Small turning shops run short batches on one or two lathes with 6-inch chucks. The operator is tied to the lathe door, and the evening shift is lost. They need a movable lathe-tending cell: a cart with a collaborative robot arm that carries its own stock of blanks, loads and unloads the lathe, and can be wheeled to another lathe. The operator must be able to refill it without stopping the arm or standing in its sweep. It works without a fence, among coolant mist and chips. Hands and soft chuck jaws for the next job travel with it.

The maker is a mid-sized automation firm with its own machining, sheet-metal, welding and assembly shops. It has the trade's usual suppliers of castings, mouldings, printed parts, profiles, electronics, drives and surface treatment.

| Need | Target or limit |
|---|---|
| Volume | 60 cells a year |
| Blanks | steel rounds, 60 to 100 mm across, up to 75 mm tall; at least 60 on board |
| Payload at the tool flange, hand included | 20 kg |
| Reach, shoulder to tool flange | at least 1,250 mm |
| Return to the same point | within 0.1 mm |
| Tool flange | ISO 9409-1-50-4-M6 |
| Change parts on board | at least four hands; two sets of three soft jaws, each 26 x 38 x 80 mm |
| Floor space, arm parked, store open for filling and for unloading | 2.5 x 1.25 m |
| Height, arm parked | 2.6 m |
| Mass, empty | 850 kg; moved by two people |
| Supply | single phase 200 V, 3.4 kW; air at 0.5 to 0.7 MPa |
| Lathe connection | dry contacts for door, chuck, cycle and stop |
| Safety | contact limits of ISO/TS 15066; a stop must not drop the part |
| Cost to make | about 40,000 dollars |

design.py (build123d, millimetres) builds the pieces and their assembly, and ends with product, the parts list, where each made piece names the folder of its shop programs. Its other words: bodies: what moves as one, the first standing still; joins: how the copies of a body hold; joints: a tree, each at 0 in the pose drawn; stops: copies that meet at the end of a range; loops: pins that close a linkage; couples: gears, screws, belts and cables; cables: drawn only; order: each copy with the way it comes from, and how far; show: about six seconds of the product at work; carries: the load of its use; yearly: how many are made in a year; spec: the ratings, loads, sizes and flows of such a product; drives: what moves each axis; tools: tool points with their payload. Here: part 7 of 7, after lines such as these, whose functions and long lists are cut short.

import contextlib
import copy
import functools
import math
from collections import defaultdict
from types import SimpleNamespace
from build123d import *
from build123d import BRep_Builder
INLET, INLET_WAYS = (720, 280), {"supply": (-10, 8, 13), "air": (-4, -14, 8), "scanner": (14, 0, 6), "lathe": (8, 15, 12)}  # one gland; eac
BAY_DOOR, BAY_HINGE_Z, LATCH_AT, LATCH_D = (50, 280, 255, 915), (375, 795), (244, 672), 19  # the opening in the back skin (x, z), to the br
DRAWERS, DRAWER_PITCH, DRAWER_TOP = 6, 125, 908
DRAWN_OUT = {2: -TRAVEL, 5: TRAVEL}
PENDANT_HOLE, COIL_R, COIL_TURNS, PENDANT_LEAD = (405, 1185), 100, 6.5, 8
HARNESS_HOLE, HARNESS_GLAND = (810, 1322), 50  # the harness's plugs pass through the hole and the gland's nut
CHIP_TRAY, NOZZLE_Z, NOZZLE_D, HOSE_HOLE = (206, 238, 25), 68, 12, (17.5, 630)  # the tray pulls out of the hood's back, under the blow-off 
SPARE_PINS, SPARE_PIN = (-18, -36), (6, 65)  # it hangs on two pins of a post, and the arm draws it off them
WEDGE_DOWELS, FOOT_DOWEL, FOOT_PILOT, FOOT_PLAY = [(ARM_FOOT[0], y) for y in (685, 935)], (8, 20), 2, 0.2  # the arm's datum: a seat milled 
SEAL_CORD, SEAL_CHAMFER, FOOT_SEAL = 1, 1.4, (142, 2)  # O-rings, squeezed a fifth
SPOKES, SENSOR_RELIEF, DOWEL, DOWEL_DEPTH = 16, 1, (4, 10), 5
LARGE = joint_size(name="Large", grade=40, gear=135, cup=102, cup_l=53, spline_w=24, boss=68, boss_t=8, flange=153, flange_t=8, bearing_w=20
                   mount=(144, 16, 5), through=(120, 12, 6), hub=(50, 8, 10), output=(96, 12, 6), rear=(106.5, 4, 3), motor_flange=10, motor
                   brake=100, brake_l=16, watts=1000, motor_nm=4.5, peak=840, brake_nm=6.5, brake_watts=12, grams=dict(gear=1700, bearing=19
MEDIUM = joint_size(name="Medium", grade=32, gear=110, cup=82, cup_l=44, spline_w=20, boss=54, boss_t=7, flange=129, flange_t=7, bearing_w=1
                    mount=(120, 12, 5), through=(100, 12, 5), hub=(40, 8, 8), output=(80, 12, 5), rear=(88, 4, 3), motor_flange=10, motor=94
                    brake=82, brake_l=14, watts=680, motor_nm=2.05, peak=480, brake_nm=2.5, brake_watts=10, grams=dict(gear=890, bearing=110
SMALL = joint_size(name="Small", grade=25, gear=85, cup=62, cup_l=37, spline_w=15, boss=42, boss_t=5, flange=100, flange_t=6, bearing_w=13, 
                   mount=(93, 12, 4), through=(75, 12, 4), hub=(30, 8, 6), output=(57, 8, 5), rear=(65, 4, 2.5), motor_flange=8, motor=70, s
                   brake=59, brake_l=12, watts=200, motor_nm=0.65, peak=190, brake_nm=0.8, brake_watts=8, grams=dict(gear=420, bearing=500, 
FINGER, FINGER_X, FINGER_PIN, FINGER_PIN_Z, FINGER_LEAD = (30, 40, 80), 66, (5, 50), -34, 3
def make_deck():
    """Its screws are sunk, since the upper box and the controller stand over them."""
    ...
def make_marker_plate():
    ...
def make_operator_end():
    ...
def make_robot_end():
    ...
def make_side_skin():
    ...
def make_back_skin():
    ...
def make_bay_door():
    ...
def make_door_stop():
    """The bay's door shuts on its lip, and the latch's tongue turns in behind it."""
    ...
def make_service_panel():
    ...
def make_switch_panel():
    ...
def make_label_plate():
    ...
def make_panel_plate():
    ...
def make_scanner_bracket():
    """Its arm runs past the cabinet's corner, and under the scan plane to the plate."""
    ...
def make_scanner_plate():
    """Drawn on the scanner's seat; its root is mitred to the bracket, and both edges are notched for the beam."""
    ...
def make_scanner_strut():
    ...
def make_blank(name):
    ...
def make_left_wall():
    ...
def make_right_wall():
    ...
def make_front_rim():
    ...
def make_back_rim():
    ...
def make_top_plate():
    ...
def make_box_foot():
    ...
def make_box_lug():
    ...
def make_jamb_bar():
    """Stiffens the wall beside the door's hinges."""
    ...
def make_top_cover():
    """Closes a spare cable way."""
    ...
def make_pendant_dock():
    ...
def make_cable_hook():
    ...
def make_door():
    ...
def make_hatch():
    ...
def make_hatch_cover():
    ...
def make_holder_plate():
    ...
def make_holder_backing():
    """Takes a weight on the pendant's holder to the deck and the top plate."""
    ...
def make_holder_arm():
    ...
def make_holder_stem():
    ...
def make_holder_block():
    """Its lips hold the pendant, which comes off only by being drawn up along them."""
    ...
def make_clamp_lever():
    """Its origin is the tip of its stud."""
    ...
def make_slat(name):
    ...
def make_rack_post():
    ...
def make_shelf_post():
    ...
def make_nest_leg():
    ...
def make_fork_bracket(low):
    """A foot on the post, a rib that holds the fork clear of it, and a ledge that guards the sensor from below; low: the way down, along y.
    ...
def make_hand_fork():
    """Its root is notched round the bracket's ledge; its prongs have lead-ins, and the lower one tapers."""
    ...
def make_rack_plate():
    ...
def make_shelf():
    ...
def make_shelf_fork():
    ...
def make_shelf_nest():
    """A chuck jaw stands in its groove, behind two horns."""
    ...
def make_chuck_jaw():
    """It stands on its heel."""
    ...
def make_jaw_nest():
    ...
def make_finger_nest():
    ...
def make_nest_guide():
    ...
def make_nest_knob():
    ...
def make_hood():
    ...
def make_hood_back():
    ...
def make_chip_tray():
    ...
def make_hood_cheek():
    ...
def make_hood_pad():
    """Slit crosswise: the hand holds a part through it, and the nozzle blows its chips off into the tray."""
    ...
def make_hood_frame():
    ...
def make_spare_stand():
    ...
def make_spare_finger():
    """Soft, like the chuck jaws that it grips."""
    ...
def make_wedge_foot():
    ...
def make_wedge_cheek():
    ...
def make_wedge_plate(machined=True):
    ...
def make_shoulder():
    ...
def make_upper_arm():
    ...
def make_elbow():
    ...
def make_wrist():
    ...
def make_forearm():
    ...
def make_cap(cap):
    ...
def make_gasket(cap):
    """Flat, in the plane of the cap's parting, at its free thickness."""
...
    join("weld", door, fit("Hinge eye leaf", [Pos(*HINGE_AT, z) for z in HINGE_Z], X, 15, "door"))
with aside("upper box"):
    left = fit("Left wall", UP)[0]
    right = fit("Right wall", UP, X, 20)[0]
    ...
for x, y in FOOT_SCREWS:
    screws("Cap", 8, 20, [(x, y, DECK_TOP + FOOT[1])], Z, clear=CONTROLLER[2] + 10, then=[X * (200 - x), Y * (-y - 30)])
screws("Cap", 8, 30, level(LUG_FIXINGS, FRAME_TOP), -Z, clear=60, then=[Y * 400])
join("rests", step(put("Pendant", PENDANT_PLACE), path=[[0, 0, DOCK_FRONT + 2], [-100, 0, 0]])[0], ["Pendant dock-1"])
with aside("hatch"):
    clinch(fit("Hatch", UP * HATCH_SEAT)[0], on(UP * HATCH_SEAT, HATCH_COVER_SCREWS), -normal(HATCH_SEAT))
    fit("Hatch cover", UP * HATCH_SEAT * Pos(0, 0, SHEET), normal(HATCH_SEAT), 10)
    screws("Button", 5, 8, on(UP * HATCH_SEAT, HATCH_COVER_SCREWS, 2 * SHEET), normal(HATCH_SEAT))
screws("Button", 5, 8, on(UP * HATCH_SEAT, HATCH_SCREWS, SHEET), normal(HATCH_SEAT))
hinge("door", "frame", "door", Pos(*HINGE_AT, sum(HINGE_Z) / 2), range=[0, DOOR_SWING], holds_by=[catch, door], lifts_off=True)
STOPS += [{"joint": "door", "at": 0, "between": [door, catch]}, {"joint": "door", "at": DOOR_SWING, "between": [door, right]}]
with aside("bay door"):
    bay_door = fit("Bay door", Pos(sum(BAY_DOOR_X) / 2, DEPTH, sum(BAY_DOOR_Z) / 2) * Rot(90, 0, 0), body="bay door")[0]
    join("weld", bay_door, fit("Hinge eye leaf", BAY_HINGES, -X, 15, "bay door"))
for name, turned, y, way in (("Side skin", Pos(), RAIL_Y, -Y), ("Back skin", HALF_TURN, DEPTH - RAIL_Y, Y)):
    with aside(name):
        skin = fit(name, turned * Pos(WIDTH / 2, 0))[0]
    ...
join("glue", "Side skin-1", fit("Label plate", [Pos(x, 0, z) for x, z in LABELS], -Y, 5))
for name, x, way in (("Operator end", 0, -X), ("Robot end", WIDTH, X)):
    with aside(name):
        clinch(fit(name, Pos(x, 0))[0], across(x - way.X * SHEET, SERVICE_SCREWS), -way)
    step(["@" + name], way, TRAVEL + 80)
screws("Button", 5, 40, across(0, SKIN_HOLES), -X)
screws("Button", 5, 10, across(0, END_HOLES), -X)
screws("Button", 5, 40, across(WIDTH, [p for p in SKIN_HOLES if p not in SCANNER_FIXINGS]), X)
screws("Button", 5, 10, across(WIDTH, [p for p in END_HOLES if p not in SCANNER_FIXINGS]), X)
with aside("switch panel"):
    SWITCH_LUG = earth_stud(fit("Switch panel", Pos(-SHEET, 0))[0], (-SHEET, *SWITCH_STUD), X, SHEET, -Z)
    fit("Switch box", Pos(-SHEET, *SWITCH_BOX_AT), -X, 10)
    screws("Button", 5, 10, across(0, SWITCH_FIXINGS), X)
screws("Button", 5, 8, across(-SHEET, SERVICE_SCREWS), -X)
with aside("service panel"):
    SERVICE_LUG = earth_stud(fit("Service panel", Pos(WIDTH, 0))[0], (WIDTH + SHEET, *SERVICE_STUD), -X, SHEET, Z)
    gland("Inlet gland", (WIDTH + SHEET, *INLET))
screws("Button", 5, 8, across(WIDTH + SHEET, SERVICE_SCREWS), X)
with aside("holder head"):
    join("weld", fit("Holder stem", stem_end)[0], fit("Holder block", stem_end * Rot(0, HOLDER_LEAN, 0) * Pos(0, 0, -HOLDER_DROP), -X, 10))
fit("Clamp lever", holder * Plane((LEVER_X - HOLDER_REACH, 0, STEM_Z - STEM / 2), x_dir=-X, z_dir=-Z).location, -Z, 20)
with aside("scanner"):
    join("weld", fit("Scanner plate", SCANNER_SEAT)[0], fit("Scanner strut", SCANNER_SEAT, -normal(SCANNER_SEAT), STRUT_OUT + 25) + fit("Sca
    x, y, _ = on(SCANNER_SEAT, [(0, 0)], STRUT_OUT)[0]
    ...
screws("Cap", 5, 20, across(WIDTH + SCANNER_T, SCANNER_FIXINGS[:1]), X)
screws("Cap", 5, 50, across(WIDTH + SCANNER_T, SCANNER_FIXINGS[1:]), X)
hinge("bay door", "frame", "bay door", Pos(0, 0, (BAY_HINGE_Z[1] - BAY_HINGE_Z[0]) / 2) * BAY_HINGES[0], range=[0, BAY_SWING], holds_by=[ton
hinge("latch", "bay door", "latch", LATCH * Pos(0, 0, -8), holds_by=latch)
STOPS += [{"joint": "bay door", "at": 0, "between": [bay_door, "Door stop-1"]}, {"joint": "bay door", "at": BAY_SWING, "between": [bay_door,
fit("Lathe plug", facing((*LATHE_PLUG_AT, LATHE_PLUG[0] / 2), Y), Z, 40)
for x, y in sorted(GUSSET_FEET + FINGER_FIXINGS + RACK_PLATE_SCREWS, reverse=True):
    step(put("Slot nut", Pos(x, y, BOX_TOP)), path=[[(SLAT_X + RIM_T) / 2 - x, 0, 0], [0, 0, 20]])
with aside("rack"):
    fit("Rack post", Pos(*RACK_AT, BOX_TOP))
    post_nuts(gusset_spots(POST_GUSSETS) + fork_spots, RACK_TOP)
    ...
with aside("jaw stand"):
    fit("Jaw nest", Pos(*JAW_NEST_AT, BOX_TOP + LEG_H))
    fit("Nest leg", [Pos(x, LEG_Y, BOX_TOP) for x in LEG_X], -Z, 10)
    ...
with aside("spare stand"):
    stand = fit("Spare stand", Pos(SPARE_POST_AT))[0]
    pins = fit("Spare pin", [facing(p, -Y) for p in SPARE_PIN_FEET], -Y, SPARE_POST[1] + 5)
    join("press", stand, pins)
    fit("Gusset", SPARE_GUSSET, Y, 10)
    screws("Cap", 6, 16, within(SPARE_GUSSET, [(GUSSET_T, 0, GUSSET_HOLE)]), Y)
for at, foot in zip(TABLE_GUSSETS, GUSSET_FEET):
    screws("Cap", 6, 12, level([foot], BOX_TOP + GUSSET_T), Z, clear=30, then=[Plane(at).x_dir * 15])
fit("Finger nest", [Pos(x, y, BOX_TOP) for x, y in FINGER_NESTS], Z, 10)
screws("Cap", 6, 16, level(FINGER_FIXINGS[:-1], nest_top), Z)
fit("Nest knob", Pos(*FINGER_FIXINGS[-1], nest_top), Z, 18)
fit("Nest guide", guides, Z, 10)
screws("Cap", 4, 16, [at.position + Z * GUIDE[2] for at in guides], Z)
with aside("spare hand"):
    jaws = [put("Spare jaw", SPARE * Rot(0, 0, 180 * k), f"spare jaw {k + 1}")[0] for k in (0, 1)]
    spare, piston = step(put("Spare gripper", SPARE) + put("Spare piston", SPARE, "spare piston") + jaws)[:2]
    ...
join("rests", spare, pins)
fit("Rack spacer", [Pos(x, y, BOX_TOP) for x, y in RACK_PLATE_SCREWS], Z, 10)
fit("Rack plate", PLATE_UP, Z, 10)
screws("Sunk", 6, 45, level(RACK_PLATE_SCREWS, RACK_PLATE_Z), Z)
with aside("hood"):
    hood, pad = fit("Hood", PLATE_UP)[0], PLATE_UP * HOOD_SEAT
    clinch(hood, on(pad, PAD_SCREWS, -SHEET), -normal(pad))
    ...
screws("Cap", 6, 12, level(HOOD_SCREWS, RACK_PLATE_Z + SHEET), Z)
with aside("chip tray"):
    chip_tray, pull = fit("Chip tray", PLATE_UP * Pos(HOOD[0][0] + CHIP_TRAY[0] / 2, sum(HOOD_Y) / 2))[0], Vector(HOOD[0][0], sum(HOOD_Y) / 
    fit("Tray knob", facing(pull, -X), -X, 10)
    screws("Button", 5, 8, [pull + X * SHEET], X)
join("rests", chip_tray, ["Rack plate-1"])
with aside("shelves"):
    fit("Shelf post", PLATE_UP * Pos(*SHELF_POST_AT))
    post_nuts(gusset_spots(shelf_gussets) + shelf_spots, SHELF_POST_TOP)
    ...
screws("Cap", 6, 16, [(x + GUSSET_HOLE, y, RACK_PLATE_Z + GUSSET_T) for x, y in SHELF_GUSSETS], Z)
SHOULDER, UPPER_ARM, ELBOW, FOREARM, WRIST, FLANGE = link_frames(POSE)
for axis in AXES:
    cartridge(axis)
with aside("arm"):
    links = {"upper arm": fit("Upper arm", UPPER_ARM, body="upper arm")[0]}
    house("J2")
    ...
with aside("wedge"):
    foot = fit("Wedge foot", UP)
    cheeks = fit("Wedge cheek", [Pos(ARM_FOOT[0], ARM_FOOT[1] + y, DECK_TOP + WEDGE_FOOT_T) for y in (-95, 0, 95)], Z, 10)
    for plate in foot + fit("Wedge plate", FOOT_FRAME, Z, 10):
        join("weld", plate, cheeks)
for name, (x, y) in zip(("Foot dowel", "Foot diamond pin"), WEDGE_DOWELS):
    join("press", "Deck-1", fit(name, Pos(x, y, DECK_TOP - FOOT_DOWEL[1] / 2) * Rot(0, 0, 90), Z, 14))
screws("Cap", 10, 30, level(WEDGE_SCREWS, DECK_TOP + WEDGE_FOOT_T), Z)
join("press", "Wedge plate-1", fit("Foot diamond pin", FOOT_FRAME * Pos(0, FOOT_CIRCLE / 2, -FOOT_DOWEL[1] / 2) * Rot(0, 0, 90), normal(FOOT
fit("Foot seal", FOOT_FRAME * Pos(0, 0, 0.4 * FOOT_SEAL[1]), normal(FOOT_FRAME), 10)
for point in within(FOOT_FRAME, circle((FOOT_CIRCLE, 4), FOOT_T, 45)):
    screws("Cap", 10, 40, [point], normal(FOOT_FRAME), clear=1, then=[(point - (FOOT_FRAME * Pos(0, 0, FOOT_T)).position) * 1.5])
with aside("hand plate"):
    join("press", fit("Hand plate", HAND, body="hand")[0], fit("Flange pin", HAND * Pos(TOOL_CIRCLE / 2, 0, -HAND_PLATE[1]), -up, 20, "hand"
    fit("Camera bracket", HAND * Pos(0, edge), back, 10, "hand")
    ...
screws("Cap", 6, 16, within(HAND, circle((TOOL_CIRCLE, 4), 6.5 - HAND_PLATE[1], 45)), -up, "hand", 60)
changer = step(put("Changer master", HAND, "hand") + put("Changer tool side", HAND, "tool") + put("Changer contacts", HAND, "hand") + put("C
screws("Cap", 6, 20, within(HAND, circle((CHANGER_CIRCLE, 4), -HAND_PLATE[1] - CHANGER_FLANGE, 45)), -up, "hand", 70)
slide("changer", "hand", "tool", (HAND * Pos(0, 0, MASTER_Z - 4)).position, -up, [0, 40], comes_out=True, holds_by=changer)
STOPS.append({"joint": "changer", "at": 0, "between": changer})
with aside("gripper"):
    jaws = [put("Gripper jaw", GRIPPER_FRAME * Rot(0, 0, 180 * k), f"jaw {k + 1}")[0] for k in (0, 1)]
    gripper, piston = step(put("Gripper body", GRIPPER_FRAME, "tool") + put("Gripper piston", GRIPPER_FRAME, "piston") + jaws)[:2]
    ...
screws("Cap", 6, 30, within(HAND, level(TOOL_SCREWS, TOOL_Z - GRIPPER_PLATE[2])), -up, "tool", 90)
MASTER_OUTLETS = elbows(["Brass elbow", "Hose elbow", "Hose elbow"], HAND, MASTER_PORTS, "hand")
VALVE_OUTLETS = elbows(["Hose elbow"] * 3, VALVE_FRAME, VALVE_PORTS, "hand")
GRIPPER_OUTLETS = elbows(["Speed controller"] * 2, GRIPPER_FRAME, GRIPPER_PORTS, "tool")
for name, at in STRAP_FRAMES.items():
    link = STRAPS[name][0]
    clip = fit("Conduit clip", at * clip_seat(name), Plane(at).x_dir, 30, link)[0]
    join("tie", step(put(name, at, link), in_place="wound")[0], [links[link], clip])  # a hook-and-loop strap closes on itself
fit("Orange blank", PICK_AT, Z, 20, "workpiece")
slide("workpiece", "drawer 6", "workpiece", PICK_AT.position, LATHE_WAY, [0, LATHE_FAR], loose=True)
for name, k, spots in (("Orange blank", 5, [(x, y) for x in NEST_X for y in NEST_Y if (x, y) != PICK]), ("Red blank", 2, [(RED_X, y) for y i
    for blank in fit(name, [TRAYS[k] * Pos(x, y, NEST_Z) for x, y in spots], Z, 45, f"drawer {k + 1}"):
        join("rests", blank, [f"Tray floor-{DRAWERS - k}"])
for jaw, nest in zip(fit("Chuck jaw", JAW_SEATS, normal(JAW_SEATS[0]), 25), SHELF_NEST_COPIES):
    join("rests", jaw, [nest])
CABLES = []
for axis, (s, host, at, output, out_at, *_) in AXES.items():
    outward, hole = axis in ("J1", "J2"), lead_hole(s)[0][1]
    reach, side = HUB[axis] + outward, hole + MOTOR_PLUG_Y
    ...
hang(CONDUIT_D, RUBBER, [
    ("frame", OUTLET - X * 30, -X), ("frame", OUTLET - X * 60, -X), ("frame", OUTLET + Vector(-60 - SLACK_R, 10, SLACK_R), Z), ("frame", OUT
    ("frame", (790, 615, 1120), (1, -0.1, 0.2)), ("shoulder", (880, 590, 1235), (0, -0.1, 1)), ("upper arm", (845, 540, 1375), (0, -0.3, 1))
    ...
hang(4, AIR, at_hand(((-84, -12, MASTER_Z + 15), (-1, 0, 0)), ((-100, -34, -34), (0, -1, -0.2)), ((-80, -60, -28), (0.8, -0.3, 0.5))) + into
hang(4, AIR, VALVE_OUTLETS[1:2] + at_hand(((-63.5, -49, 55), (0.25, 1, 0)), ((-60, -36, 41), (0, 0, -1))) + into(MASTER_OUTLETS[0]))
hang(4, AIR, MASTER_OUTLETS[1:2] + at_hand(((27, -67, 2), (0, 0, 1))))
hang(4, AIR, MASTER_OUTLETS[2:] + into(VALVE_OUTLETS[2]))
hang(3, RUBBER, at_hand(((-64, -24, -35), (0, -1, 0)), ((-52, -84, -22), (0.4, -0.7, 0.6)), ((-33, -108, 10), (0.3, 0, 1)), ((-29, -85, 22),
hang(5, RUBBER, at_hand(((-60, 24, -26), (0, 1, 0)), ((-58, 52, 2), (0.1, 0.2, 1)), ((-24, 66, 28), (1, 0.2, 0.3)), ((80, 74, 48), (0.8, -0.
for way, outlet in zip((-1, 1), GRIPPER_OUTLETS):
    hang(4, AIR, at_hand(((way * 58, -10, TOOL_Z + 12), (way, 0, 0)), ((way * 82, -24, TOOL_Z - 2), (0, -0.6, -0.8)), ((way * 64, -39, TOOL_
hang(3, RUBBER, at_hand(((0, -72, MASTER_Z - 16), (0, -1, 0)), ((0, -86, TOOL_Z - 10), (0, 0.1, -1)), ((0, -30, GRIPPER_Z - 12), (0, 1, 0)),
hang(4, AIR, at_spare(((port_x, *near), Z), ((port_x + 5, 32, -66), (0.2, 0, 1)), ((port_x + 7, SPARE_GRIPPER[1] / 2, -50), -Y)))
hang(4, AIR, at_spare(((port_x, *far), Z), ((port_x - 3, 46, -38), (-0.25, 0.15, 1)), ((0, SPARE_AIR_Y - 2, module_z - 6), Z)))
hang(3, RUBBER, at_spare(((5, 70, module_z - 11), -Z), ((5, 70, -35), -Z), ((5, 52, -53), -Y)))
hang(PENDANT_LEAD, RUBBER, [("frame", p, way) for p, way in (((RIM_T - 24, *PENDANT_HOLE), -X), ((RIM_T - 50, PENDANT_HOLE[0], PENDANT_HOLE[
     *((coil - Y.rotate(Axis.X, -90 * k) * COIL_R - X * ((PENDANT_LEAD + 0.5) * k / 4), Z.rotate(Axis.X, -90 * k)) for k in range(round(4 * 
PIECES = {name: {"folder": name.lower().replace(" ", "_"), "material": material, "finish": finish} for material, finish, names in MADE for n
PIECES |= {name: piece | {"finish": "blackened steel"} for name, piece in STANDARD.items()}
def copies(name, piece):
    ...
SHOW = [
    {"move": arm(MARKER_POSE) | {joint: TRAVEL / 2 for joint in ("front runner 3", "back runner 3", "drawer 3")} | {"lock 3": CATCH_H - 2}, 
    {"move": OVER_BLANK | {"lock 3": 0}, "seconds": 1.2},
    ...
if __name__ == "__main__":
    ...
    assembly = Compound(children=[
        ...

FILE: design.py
        *copies("Panel plate", make_panel_plate()),  # Panel plate
        *copies("Earth stud", make_earth_stud()),  # Earth stud
        *copies("Earth lock washer", make_earth_lock_washer()),  # Earth lock washer
        *copies("Earth lug", make_earth_lug()),  # Earth lug
        *copies("Earth nut", make_nut(6, 10, 5.2)),  # Earth nut
        *copies("Clinch nut", make_clinch_nut()),  # Clinch nut
        *copies("DIN rail", make_din_rail()),  # DIN rail
        *copies("Circuit breaker", make_din_unit("Circuit breaker")),  # Circuit breaker
        *copies("Power supply", make_din_unit("Power supply")),  # Power supply
        *copies("Safety relay", make_din_unit("Safety relay")),  # Safety relay
        *copies("Lathe relays", make_din_unit("Lathe relays")),  # Lathe relays
        *copies("Lathe plug", make_lathe_plug()),  # Lathe plug
        *copies("Dump valve", make_dump_valve()),  # Dump valve
        *copies("IO module", make_din_unit("IO module")),  # IO module
        *copies("Input module", make_din_unit("Input module")),  # Input module
        *copies("Earth terminals", make_din_unit("Earth terminals")),  # Earth terminals
        *copies("Filter regulator", make_filter_regulator()),  # Filter regulator
        *copies("Valve block", make_valve_block()),  # Valve block
        *copies("Grip regulator", make_grip_regulator()),  # Grip regulator
        *copies("Deck", make_deck()),  # Deck
        *copies("Deck bush", make_bush("Deck bush")),  # Deck bush
        *copies("Controller", make_controller()),  # Controller
        *copies("Conduit elbow", make_conduit_elbow()),  # Conduit elbow
        *copies("Side skin", make_side_skin()),  # Side skin
        *copies("Back skin", make_back_skin()),  # Back skin
        *copies("Door stop", make_door_stop()),  # Door stop
        *copies("Bay door", make_bay_door()),  # Bay door
        *copies("Latch body", make_latch_body()),  # Latch body
        *copies("Latch knob", make_latch_knob()),  # Latch knob
        *copies("Latch nut", make_nut(LATCH_D, 24, 5)),  # Latch nut
        *copies("Latch tongue", make_latch_tongue()),  # Latch tongue
        *copies("Label plate", make_label_plate()),  # Label plate
        *copies("Marker plate", make_marker_plate()),  # Marker plate
        *copies("Operator end", make_operator_end()),  # Operator end
        *copies("Robot end", make_robot_end()),  # Robot end
        *copies("Switch panel", make_switch_panel()),  # Switch panel
        *copies("Switch box", make_switch_box()),  # Switch box
        *copies("Service panel", make_service_panel()),  # Service panel
        *copies("Inlet gland", make_gland(63, INLET_WAYS.values())),  # Inlet gland
        *copies("Inlet gland nut", make_nut(63, 75, 8)),  # Inlet gland nut
        *copies("Scanner bracket", make_scanner_bracket()),  # Scanner bracket
        *copies("Scanner plate", make_scanner_plate()),  # Scanner plate
        *copies("Scanner strut", make_scanner_strut()),  # Scanner strut
        *copies("Scanner hood", make_scanner_hood()),  # Scanner hood
        *copies("Foot nut", make_nut(12, 18, 10.8)),  # Foot nut
        *copies("Levelling foot", make_levelling_foot()),  # Levelling foot
        *copies("Safety scanner", make_safety_scanner()),  # Safety scanner
        *copies("Scanner window", make_scanner_window()),  # Scanner window
        *copies("Door", make_door()),  # Door
        *copies("Hinge eye leaf", make_hinge_eye_leaf()),  # Hinge eye leaf
        *copies("Left wall", make_left_wall()),  # Left wall
        *copies("Right wall", make_right_wall()),  # Right wall
        *copies("Holder backing", make_holder_backing()),  # Holder backing
        *copies("Box foot", make_box_foot()),  # Box foot
        *copies("Box lug", make_box_lug()),  # Box lug
        *copies("Jamb bar", make_jamb_bar()),  # Jamb bar
        *copies("Top cover", make_top_cover()),  # Top cover
        *copies("Hinge pin leaf", make_hinge_pin_leaf()),  # Hinge pin leaf
        *copies("Top plate", make_top_plate()),  # Top plate
        *copies("Front rim", make_front_rim()),  # Front rim
        *copies("Back rim", make_back_rim()),  # Back rim
        *copies("Door catch", make_door_catch()),  # Door catch
        *copies("Grommet", make_grommet()),  # Grommet
        *copies("Long slat", make_slat("Long slat")),  # Long slat
        *copies("Middle slat", make_slat("Middle slat")),  # Middle slat
        *copies("Short slat", make_slat("Short slat")),  # Short slat

        *copies("Beacon", make_beacon()),  # Beacon
        *copies("Small bush", make_bush("Small bush")),  # Small bush
        *copies("Fan", make_fan()),  # Fan
        *copies("Fan nut", make_nut(4, 7, 5)),  # Fan nut
        *copies("Button station", make_button_station()),  # Button station
        *copies("Stop button", make_stop_button()),  # Stop button
        *copies("Pendant", make_pendant()),  # Pendant
        *copies("Pendant dock", make_pendant_dock()),  # Pendant dock
        *copies("Cable hook", make_cable_hook()),  # Cable hook
        *copies("Pendant gland", make_gland(25, [(0, 0, PENDANT_LEAD)])),  # Pendant gland
        *copies("Pendant gland nut", make_nut(25, 32, 6)),  # Pendant gland nut
        *copies("Holder plate", make_holder_plate()),  # Holder plate
        *copies("Holder arm", make_holder_arm()),  # Holder arm
        *copies("Holder stem", make_holder_stem()),  # Holder stem
        *copies("Holder block", make_holder_block()),  # Holder block
        *copies("Clamp lever", make_clamp_lever()),  # Clamp lever
        *copies("Harness gland", make_gland(HARNESS_GLAND, [(0, 0, 16)])),  # Harness gland
        *copies("Harness gland nut", make_nut(HARNESS_GLAND, 60, 8)),  # Harness gland nut
        *copies("Hatch", make_hatch()),  # Hatch
        *copies("Hatch cover", make_hatch_cover()),  # Hatch cover
        *copies("Slot nut", make_slot_nut()),  # Slot nut
        *copies("Rack post", make_rack_post()),  # Rack post
        *copies("Post cap", make_post_cap()),  # Post cap
        *copies("Gusset", make_gusset()),  # Gusset
        *copies("Hand fork", make_hand_fork()),  # Hand fork
        *copies("Rack sensor", make_rack_sensor("Rack sensor")),  # Rack sensor
        *copies("Slim sensor", make_rack_sensor("Slim sensor")),  # Slim sensor
        *copies("Front fork bracket", make_fork_bracket(-1)),  # Front fork bracket
        *copies("Side fork bracket", make_fork_bracket(1)),  # Side fork bracket
        *copies("Jaw nest", make_jaw_nest()),  # Jaw nest
        *copies("Nest leg", make_nest_leg()),  # Nest leg
        *copies("Finger nest", make_finger_nest()),  # Finger nest
        *copies("Nest guide", make_nest_guide()),  # Nest guide
        *copies("Nest knob", make_nest_knob()),  # Nest knob
        *copies("Spare stand", make_spare_stand()),  # Spare stand
        *copies("Spare pin", make_dowel_pin(*SPARE_PIN)),  # Spare pin
        *copies("Spare gripper", make_spare_gripper()),  # Spare gripper
        *copies("Spare piston", make_spare_piston()),  # Spare piston
        *copies("Spare jaw", make_spare_jaw()),  # Spare jaw
        *copies("Spare finger", make_spare_finger()),  # Spare finger
        *copies("Spare valve", make_spare_valve()),  # Spare valve
        *copies("Spare contacts", make_spare_contacts()),  # Spare contacts
        *copies("Hose elbow", make_elbow_fitting("Hose elbow")),  # Hose elbow
        *copies("Brass elbow", make_elbow_fitting("Brass elbow")),  # Brass elbow
        *copies("Speed controller", make_elbow_fitting("Speed controller")),  # Speed controller
        *copies("Spare changer side", make_spare_changer_side()),  # Spare changer side
        *copies("Rack spacer", make_rack_spacer()),  # Rack spacer
        *copies("Rack plate", make_rack_plate()),  # Rack plate
        *copies("Hood", make_hood()),  # Hood
        *copies("Hood back", make_hood_back()),  # Hood back
        *copies("Hood cheek", make_hood_cheek()),  # Hood cheek
        *copies("Hood pad", make_hood_pad()),  # Hood pad
        *copies("Hood frame", make_hood_frame()),  # Hood frame
        *copies("Blow nozzle", make_blow_nozzle()),  # Blow nozzle
        *copies("Nozzle nut", make_nut(NOZZLE_D, 18, 6)),  # Nozzle nut
        *copies("Chip tray", make_chip_tray()),  # Chip tray
        *copies("Tray knob", make_tray_knob()),  # Tray knob
        *copies("Shelf post", make_shelf_post()),  # Shelf post
        *copies("Shelf", make_shelf()),  # Shelf
        *copies("Shelf fork", make_shelf_fork()),  # Shelf fork
        *copies("Shelf nest", make_shelf_nest()),  # Shelf nest
        *copies("Chuck jaw", make_chuck_jaw()),  # Chuck jaw
        *copies("Large motor shaft", make_motor_shaft(LARGE)),  # Large motor shaft
        *copies("Large rotor", make_rotor(LARGE)),  # Large rotor
        *copies("Large torque sensor", make_torque_sensor(LARGE)),  # Large torque sensor
        *copies("Large strain gauge", make_strain_gauge(LARGE)),  # Large strain gauge
        *copies("Large output bearing inner", make_output_bearing_inner(LARGE)),  # Large output bearing inner
        *copies("Large output bearing outer", make_output_bearing_outer(LARGE)),  # Large output bearing outer
        *copies("Large flexspline", make_flexspline(LARGE)),  # Large flexspline
        *copies("Large cable tube", make_cable_tube(LARGE)),  # Large cable tube
        *copies("Large edge bush", make_edge_bush(LARGE)),  # Large edge bush
        *copies("Large motor housing", make_motor_housing(LARGE)),  # Large motor housing
        *copies("Large shaft bearing outer", make_bearing_outer(LARGE.ball)),  # Large shaft bearing outer
        *copies("Large shaft bearing inner", make_bearing_inner(LARGE.ball)),  # Large shaft bearing inner
        *copies("Large stator", make_stator(LARGE)),  # Large stator
        *copies("Large wave spring", make_wave_spring(LARGE)),  # Large wave spring
        *copies("Large motor cover", make_motor_cover(LARGE)),  # Large motor cover
        *copies("Large brake body", make_brake_body(LARGE)),  # Large brake body
        *copies("Large brake disc", make_brake_disc(LARGE)),  # Large brake disc
        *copies("Large motor encoder ring", make_motor_encoder_ring(LARGE)),  # Large motor encoder ring
        *copies("Large wave generator", make_wave_generator(LARGE)),  # Large wave generator
        *copies("Large circlip", make_circlip(LARGE)),  # Large circlip
        *copies("Large circular spline", make_circular_spline(LARGE)),  # Large circular spline
        *copies("Large gear housing", make_gear_housing(LARGE)),  # Large gear housing
        *copies("Large output encoder ring", make_output_encoder_ring(LARGE)),  # Large output encoder ring
        *copies("Board carrier", make_board_carrier()),  # Board carrier
        *copies("Joint board", make_joint_board()),  # Joint board
        *copies("Anchor spacer", make_anchor_spacer()),  # Anchor spacer
        *copies("Wide lead anchor", make_lead_anchor(LARGE)),  # Wide lead anchor
        *copies("Slim lead anchor", make_lead_anchor(SMALL)),  # Slim lead anchor
        *copies("Gauge clip", make_gauge_clip()),  # Gauge clip
        *copies("J1 cable tie", make_cable_tie("J1")),  # J1 cable tie
        *copies("J2 cable tie", make_cable_tie("J2")),  # J2 cable tie
        *copies("J3 cable tie", make_cable_tie("J3")),  # J3 cable tie
        *copies("J4 cable tie", make_cable_tie("J4")),  # J4 cable tie
        *copies("J5 cable tie", make_cable_tie("J5")),  # J5 cable tie
        *copies("J6 cable tie", make_cable_tie("J6")),  # J6 cable tie
        *copies("Medium motor shaft", make_motor_shaft(MEDIUM)),  # Medium motor shaft
        *copies("Medium rotor", make_rotor(MEDIUM)),  # Medium rotor
        *copies("Medium torque sensor", make_torque_sensor(MEDIUM)),  # Medium torque sensor
        *copies("Medium strain gauge", make_strain_gauge(MEDIUM)),  # Medium strain gauge
        *copies("Medium output bearing inner", make_output_bearing_inner(MEDIUM)),  # Medium output bearing inner
        *copies("Medium output bearing outer", make_output_bearing_outer(MEDIUM)),  # Medium output bearing outer
        *copies("Medium flexspline", make_flexspline(MEDIUM)),  # Medium flexspline
        *copies("Medium cable tube", make_cable_tube(MEDIUM)),  # Medium cable tube
        *copies("Medium edge bush", make_edge_bush(MEDIUM)),  # Medium edge bush
        *copies("Medium motor housing", make_motor_housing(MEDIUM)),  # Medium motor housing
        *copies("Medium shaft bearing outer", make_bearing_outer(MEDIUM.ball)),  # Medium shaft bearing outer
        *copies("Medium shaft bearing inner", make_bearing_inner(MEDIUM.ball)),  # Medium shaft bearing inner
        *copies("Medium stator", make_stator(MEDIUM)),  # Medium stator
        *copies("Medium wave spring", make_wave_spring(MEDIUM)),  # Medium wave spring
        *copies("Medium motor cover", make_motor_cover(MEDIUM)),  # Medium motor cover
        *copies("Medium brake body", make_brake_body(MEDIUM)),  # Medium brake body
        *copies("Medium brake disc", make_brake_disc(MEDIUM)),  # Medium brake disc
        *copies("Medium motor encoder ring", make_motor_encoder_ring(MEDIUM)),  # Medium motor encoder ring
        *copies("Medium wave generator", make_wave_generator(MEDIUM)),  # Medium wave generator
        *copies("Medium circlip", make_circlip(MEDIUM)),  # Medium circlip
        *copies("Medium circular spline", make_circular_spline(MEDIUM)),  # Medium circular spline
        *copies("Medium gear housing", make_gear_housing(MEDIUM)),  # Medium gear housing
        *copies("Medium output encoder ring", make_output_encoder_ring(MEDIUM)),  # Medium output encoder ring
        *copies("Small motor shaft", make_motor_shaft(SMALL)),  # Small motor shaft
        *copies("Small rotor", make_rotor(SMALL)),  # Small rotor
        *copies("Small torque sensor", make_torque_sensor(SMALL)),  # Small torque sensor
        *copies("Small strain gauge", make_strain_gauge(SMALL)),  # Small strain gauge
        *copies("Small output bearing inner", make_output_bearing_inner(SMALL)),  # Small output bearing inner
        *copies("Small output bearing outer", make_output_bearing_outer(SMALL)),  # Small output bearing outer
        *copies("Small flexspline", make_flexspline(SMALL)),  # Small flexspline
        *copies("Small cable tube", make_cable_tube(SMALL)),  # Small cable tube
        *copies("Small edge bush", make_edge_bush(SMALL)),  # Small edge bush
        *copies("Small motor housing", make_motor_housing(SMALL)),  # Small motor housing
        *copies("Small shaft bearing outer", make_bearing_outer(SMALL.ball)),  # Small shaft bearing outer
        *copies("Small shaft bearing inner", make_bearing_inner(SMALL.ball)),  # Small shaft bearing inner
        *copies("Small stator", make_stator(SMALL)),  # Small stator
        *copies("Small wave spring", make_wave_spring(SMALL)),  # Small wave spring
        *copies("Small motor cover", make_motor_cover(SMALL)),  # Small motor cover
        *copies("Small brake body", make_brake_body(SMALL)),  # Small brake body
        *copies("Small brake disc", make_brake_disc(SMALL)),  # Small brake disc
        *copies("Small motor encoder ring", make_motor_encoder_ring(SMALL)),  # Small motor encoder ring
        *copies("Small wave generator", make_wave_generator(SMALL)),  # Small wave generator
        *copies("Small circlip", make_circlip(SMALL)),  # Small circlip
        *copies("Small circular spline", make_circular_spline(SMALL)),  # Small circular spline
        *copies("Small gear housing", make_gear_housing(SMALL)),  # Small gear housing
        *copies("Small output encoder ring", make_output_encoder_ring(SMALL)),  # Small output encoder ring
        *copies("Wide bearing cap", make_bearing_cap(LARGE)),  # Wide bearing cap
        *copies("Wide cap seal", make_shaft_seal(*LARGE.cap_seal)),  # Wide cap seal
        *copies("Wide tip seal", make_shaft_seal(*LARGE.tip_seal)),  # Wide tip seal
        *copies("Wide encoder hub", make_encoder_hub(LARGE)),  # Wide encoder hub
        *copies("Wide tube hub", make_tube_hub(LARGE)),  # Wide tube hub
        *copies("Wide tube bearing inner", make_bearing_inner(LARGE.tube_ball)),  # Wide tube bearing inner
        *copies("Wide tube bearing outer", make_bearing_outer(LARGE.tube_ball)),  # Wide tube bearing outer
        *copies("Slim bearing cap", make_bearing_cap(SMALL)),  # Slim bearing cap
        *copies("Slim cap seal", make_shaft_seal(*SMALL.cap_seal)),  # Slim cap seal
        *copies("Slim tip seal", make_shaft_seal(*SMALL.tip_seal)),  # Slim tip seal
        *copies("Slim encoder hub", make_encoder_hub(SMALL)),  # Slim encoder hub
        *copies("Slim tube hub", make_tube_hub(SMALL)),  # Slim tube hub
        *copies("Slim tube bearing inner", make_bearing_inner(SMALL.tube_ball)),  # Slim tube bearing inner
        *copies("Slim tube bearing outer", make_bearing_outer(SMALL.tube_ball)),  # Slim tube bearing outer
        *copies("Motor socket", make_motor_socket()),  # Motor socket
        *copies("Arm earth washer", make_earth_lock_washer(6, 3.2, 0.4)),  # Arm earth washer
        *copies("Arm earth lug", make_arm_earth_lug()),  # Arm earth lug
        *copies("Joint dowel", make_diamond_pin(*DOWEL, -0.02)),  # Joint dowel
        *copies("Upper arm", make_upper_arm()),  # Upper arm
        *copies("Large mouth seal", make_o_ring(LARGE.gear, SEAL_CORD)),  # Large mouth seal
        *copies("Medium mouth seal", make_o_ring(MEDIUM.gear, SEAL_CORD)),  # Medium mouth seal
        *copies("Shoulder", make_shoulder()),  # Shoulder
        *copies("Large lip seal", make_lip_seal(LARGE)),  # Large lip seal
        *copies("Base ring", make_base_ring()),  # Base ring
        *copies("Arm base", make_arm_base()),  # Arm base
        *copies("Base socket", make_base_socket()),  # Base socket
        *copies("Elbow", make_elbow()),  # Elbow
        *copies("Medium lip seal", make_lip_seal(MEDIUM)),  # Medium lip seal
        *copies("Small mouth seal", make_o_ring(SMALL.gear, SEAL_CORD)),  # Small mouth seal
        *copies("Forearm coupling", make_forearm_coupling()),  # Forearm coupling
        *copies("Small lip seal", make_lip_seal(SMALL)),  # Small lip seal
        *copies("Forearm", make_forearm()),  # Forearm
        *copies("Forearm ring half", make_forearm_ring_half()),  # Forearm ring half
        *copies("Wrist", make_wrist()),  # Wrist
        *copies("Tool flange", make_tool_flange()),  # Tool flange
        *copies("Flange ring", make_flange_ring()),  # Flange ring
        *copies("Flange plug", make_flange_plug()),  # Flange plug
        *copies("Shoulder gasket", make_gasket("Shoulder")),  # Shoulder gasket
        *copies("Shoulder cap", make_cap("Shoulder")),  # Shoulder cap
        *copies("Upper arm root gasket", make_gasket("Upper arm root")),  # Upper arm root gasket
        *copies("Upper arm root cap", make_cap("Upper arm root")),  # Upper arm root cap
        *copies("Upper arm head gasket", make_gasket("Upper arm head")),  # Upper arm head gasket
        *copies("Upper arm head cap", make_cap("Upper arm head")),  # Upper arm head cap
        *copies("Elbow gasket", make_gasket("Elbow")),  # Elbow gasket
        *copies("Elbow cap", make_cap("Elbow")),  # Elbow cap
        *copies("Forearm gasket", make_gasket("Forearm")),  # Forearm gasket
        *copies("Forearm cap", make_cap("Forearm")),  # Forearm cap
        *copies("Wrist gasket", make_gasket("Wrist")),  # Wrist gasket
        *copies("Wrist cap", make_cap("Wrist")),  # Wrist cap
        *copies("Wedge foot", make_wedge_foot()),  # Wedge foot
        *copies("Wedge cheek", make_wedge_cheek()),  # Wedge cheek
        *copies("Wedge plate", make_wedge_plate()),  # Wedge plate
        *copies("Foot dowel", make_dowel_pin(*FOOT_DOWEL)),  # Foot dowel
        *copies("Foot diamond pin", make_diamond_pin(*FOOT_DOWEL)),  # Foot diamond pin
        *copies("Foot seal", make_o_ring(*FOOT_SEAL)),  # Foot seal
        *copies("Hand plate", make_hand_plate()),  # Hand plate
        *copies("Flange pin", make_flange_pin()),  # Flange pin
        *copies("Camera bracket", make_camera_bracket()),  # Camera bracket
        *copies("Camera", make_camera()),  # Camera
        *copies("Valve bracket", make_valve_bracket()),  # Valve bracket
        *copies("Hand valve", make_hand_valve()),  # Hand valve
        *copies("Valve lid", make_valve_lid()),  # Valve lid
        *copies("Changer contacts", make_changer_contacts()),  # Changer contacts
        *copies("Changer plug", make_changer_plug()),  # Changer plug
        *copies("Changer master", make_changer_master()),  # Changer master
        *copies("Changer tool side", make_changer_tool_side()),  # Changer tool side
        *copies("Gripper jaw", make_gripper_jaw()),  # Gripper jaw
        *copies("Gripper body", make_gripper_body()),  # Gripper body
        *copies("Gripper piston", make_gripper_piston()),  # Gripper piston
        *copies("Gripper spacer", make_gripper_spacer()),  # Gripper spacer
        *copies("Gripper plate", make_gripper_plate()),  # Gripper plate
        *copies("Jaw carrier", make_jaw_carrier()),  # Jaw carrier
        *copies("Finger", make_finger()),  # Finger
        *copies("Finger pin", make_dowel_pin(*FINGER_PIN)),  # Finger pin
        *copies("Conduit clip", make_conduit_clip()),  # Conduit clip
        *copies("Upper strap 1", make_strap("Upper strap 1")),  # Upper strap 1
        *copies("Upper strap 2", make_strap("Upper strap 2")),  # Upper strap 2
        *copies("Forearm strap 1", make_strap("Forearm strap 1")),  # Forearm strap 1
        *copies("Forearm strap 2", make_strap("Forearm strap 2")),  # Forearm strap 2
        *copies("Forearm strap 3", make_strap("Forearm strap 3")),  # Forearm strap 3
        *copies("Orange blank", make_blank("Orange blank")),  # Orange blank
        *copies("Red blank", make_blank("Red blank")),  # Red blank
        *copies("Button screw M5x10, thread lock", make_button_screw(5, 10)),  # Button screw M5x10, thread lock
        *copies("Button screw M5x16, thread lock", make_button_screw(5, 16)),  # Button screw M5x16, thread lock
        *copies("Button screw M5x25, thread lock", make_button_screw(5, 25)),  # Button screw M5x25, thread lock
        *copies("Button screw M5x35, thread lock", make_button_screw(5, 35)),  # Button screw M5x35, thread lock
        *copies("Button screw M5x40, thread lock", make_button_screw(5, 40)),  # Button screw M5x40, thread lock
        *copies("Button screw M5x8, thread lock", make_button_screw(5, 8)),  # Button screw M5x8, thread lock
        *copies("Button screw M6x16, thread lock", make_button_screw(6, 16)),  # Button screw M6x16, thread lock
        *copies("Cap screw M10x30, thread lock", make_cap_screw(10, 30)),  # Cap screw M10x30, thread lock
        *copies("Cap screw M10x40, thread lock", make_cap_screw(10, 40)),  # Cap screw M10x40, thread lock
        *copies("Cap screw M2.5x10, thread lock", make_cap_screw(2.5, 10)),  # Cap screw M2.5x10, thread lock
        *copies("Cap screw M2.5x12, thread lock", make_cap_screw(2.5, 12)),  # Cap screw M2.5x12, thread lock
        *copies("Cap screw M2.5x16, thread lock", make_cap_screw(2.5, 16)),  # Cap screw M2.5x16, thread lock
        *copies("Cap screw M2.5x20, thread lock", make_cap_screw(2.5, 20)),  # Cap screw M2.5x20, thread lock
        *copies("Cap screw M3x12, thread lock", make_cap_screw(3, 12)),  # Cap screw M3x12, thread lock
        *copies("Cap screw M3x6, thread lock", make_cap_screw(3, 6)),  # Cap screw M3x6, thread lock
        *copies("Cap screw M4x12, thread lock", make_cap_screw(4, 12)),  # Cap screw M4x12, thread lock
        *copies("Cap screw M4x16, thread lock", make_cap_screw(4, 16)),  # Cap screw M4x16, thread lock
        *copies("Cap screw M4x40, thread lock", make_cap_screw(4, 40)),  # Cap screw M4x40, thread lock
        *copies("Cap screw M4x50, thread lock", make_cap_screw(4, 50)),  # Cap screw M4x50, thread lock
        *copies("Cap screw M4x55, thread lock", make_cap_screw(4, 55)),  # Cap screw M4x55, thread lock
        *copies("Cap screw M4x8, thread lock", make_cap_screw(4, 8)),  # Cap screw M4x8, thread lock
        *copies("Cap screw M5x10, thread lock", make_cap_screw(5, 10)),  # Cap screw M5x10, thread lock
        *copies("Cap screw M5x12, thread lock", make_cap_screw(5, 12)),  # Cap screw M5x12, thread lock
        *copies("Cap screw M5x16, thread lock", make_cap_screw(5, 16)),  # Cap screw M5x16, thread lock
        *copies("Cap screw M5x20, thread lock", make_cap_screw(5, 20)),  # Cap screw M5x20, thread lock
        *copies("Cap screw M5x25, thread lock", make_cap_screw(5, 25)),  # Cap screw M5x25, thread lock
        *copies("Cap screw M5x30, thread lock", make_cap_screw(5, 30)),  # Cap screw M5x30, thread lock
        *copies("Cap screw M5x50, thread lock", make_cap_screw(5, 50)),  # Cap screw M5x50, thread lock
        *copies("Cap screw M5x70, thread lock", make_cap_screw(5, 70)),  # Cap screw M5x70, thread lock
        *copies("Cap screw M5x8, thread lock", make_cap_screw(5, 8)),  # Cap screw M5x8, thread lock
        *copies("Cap screw M6x10, thread lock", make_cap_screw(6, 10)),  # Cap screw M6x10, thread lock
        *copies("Cap screw M6x12, thread lock", make_cap_screw(6, 12)),  # Cap screw M6x12, thread lock
        *copies("Cap screw M6x16, thread lock", make_cap_screw(6, 16)),  # Cap screw M6x16, thread lock
        *copies("Cap screw M6x20, thread lock", make_cap_screw(6, 20)),  # Cap screw M6x20, thread lock
        *copies("Cap screw M6x25, thread lock", make_cap_screw(6, 25)),  # Cap screw M6x25, thread lock
        *copies("Cap screw M6x30, thread lock", make_cap_screw(6, 30)),  # Cap screw M6x30, thread lock
        *copies("Cap screw M6x35, thread lock", make_cap_screw(6, 35)),  # Cap screw M6x35, thread lock
        *copies("Cap screw M6x50, thread lock", make_cap_screw(6, 50)),  # Cap screw M6x50, thread lock
        *copies("Cap screw M6x80, thread lock", make_cap_screw(6, 80)),  # Cap screw M6x80, thread lock
        *copies("Cap screw M8x20, thread lock", make_cap_screw(8, 20)),  # Cap screw M8x20, thread lock
        *copies("Cap screw M8x30, thread lock", make_cap_screw(8, 30)),  # Cap screw M8x30, thread lock
        *copies("Cap screw M8x35, thread lock", make_cap_screw(8, 35)),  # Cap screw M8x35, thread lock
        *copies("Sunk screw M5x16, thread lock", make_sunk_screw(5, 16)),  # Sunk screw M5x16, thread lock
        *copies("Sunk screw M6x45, thread lock", make_sunk_screw(6, 45)),  # Sunk screw M6x45, thread lock
        *copies("Sunk screw M8x35, thread lock", make_sunk_screw(8, 35)),  # Sunk screw M8x35, thread lock
    ])

# Each lead is a sheathed cable with all its cores, the return among them; the cores and the boards' plugs are not drawn singly
# Rails: 200 V, 20 A: lathe -> main switch -> breaker -> controller (3 kVA) and power supply; earth to the panel plate's stud, and on to the frame, both panels and the upper box.
#   24 V, 5 A: power supply -> safety relay, IO and input modules, lathe relays, grip regulator, switches, drawer locks, fan and lamp; the valves' 24 V passes the safety relay's contacts.
#   24 V, 3 A for the brakes (2.4 A) and the joint boards (0.2 A): controller -> harness -> socket in the foot -> grey bus lead from board to board; 12 x 0.14 mm2: four cores each way, and two pairs.
#     J6 gets 23.3 V with all brakes released. Each channel of each board makes its own 5 V and 3.3 V from it.
#   Air, 6 bar: filter regulator -> dump valve -> valve block -> grip regulator (1.5 bar until the jaws are at the part's width, and always for the small hand) -> conduit -> hand valve -> tool changer -> gripper; two more hoses lock and release the changer, and the fourth valve feeds the hood's nozzle.
# Motors (J1 and J2 9 A, J3 6 A, J4 to J6 2.5 A peak): the controller's six amplifiers -> harness -> one orange lead each, through the hollow shafts, to the plug on its motor.
#   They are screened thin-wall ETFE leads, 4 x 0.75 mm2 (J1 to J3) and 4 x 0.25 mm2; their contacts go into the plugs after threading. The fourth core earths the motor's housing, and its casting; the foot has a lug of its own.
# Joint boards: two channels, each with its own supply, processor and RS-485 pair. A reads the motor's ring and one torque bridge, B the output's ring and the other bridge (white lead);
#   the controller's two safety processors compare them. The brake (red lead) is released only while both channels switch it on.
# Scanner: 24 V and two pairs of safety outputs on the controller (yellow). Its warning field slows the arm to its collaborative speed, and its protective field pauses the arm alone; the lathe cuts on.
#   Over the table and the rack, and wherever else someone can come within reach unseen, the controller's zones always keep the arm to that speed.
# Stop button (grey lead) and the lathe's stop -> safety relay. At once it drops the dump valve (yellow) and the valves' 24 V, stops the lathe, and has the controller brake the arm with its motors;
#   the brakes then fall in, and after 0.5 s its delayed contacts take the torque off (yellow). The hand's check valves keep the grip, and the changer stays locked.
# Lathe: door, chuck, cycle start and end, alarm and the two-channel stop, as dry contacts: IO module and safety relay -> lathe relays -> grey lead (24 x 0.25 mm2) -> plug.
# The station's three buttons (call a drawer, start, pause): input module, by a grey lead of their own. Pendant: controller, by 4.5 m of lead on the hook.
# Camera: data and 24 V from the controller, blue lead through the conduit. The conduit's leads and hoses end in the changer's service block.
product = {
    "name": "Movable lathe-tending cell with a six-axis collaborative robot arm and two-way drawers",
    "yearly": 60,
    "pieces": PIECES,
    "bodies": dict(BODIES),
    "joins": JOINS,
    "joints": JOINTS,
    "stops": STOPS,
    "loops": LOOPS,
    "couples": COUPLES,
    "drives": DRIVES,
    "tools": [{"on": "Tool flange-1", "at": list(FLANGE.position), "payload_kg": 20}],
    "cables": CABLES,
    "order": ORDER,
    "show": SHOW,
    "carries": [{"on": [f"Tray floor-{DRAWERS - k}"], "newtons": 600} for k in DRAWN_OUT],
    "spec": {"size": [2242.5, 1128, 2347.3], "grams": 700000, "mates": [["Tool flange-1", "PCD 50"]], "volts": 200, "watts": 3400},
}
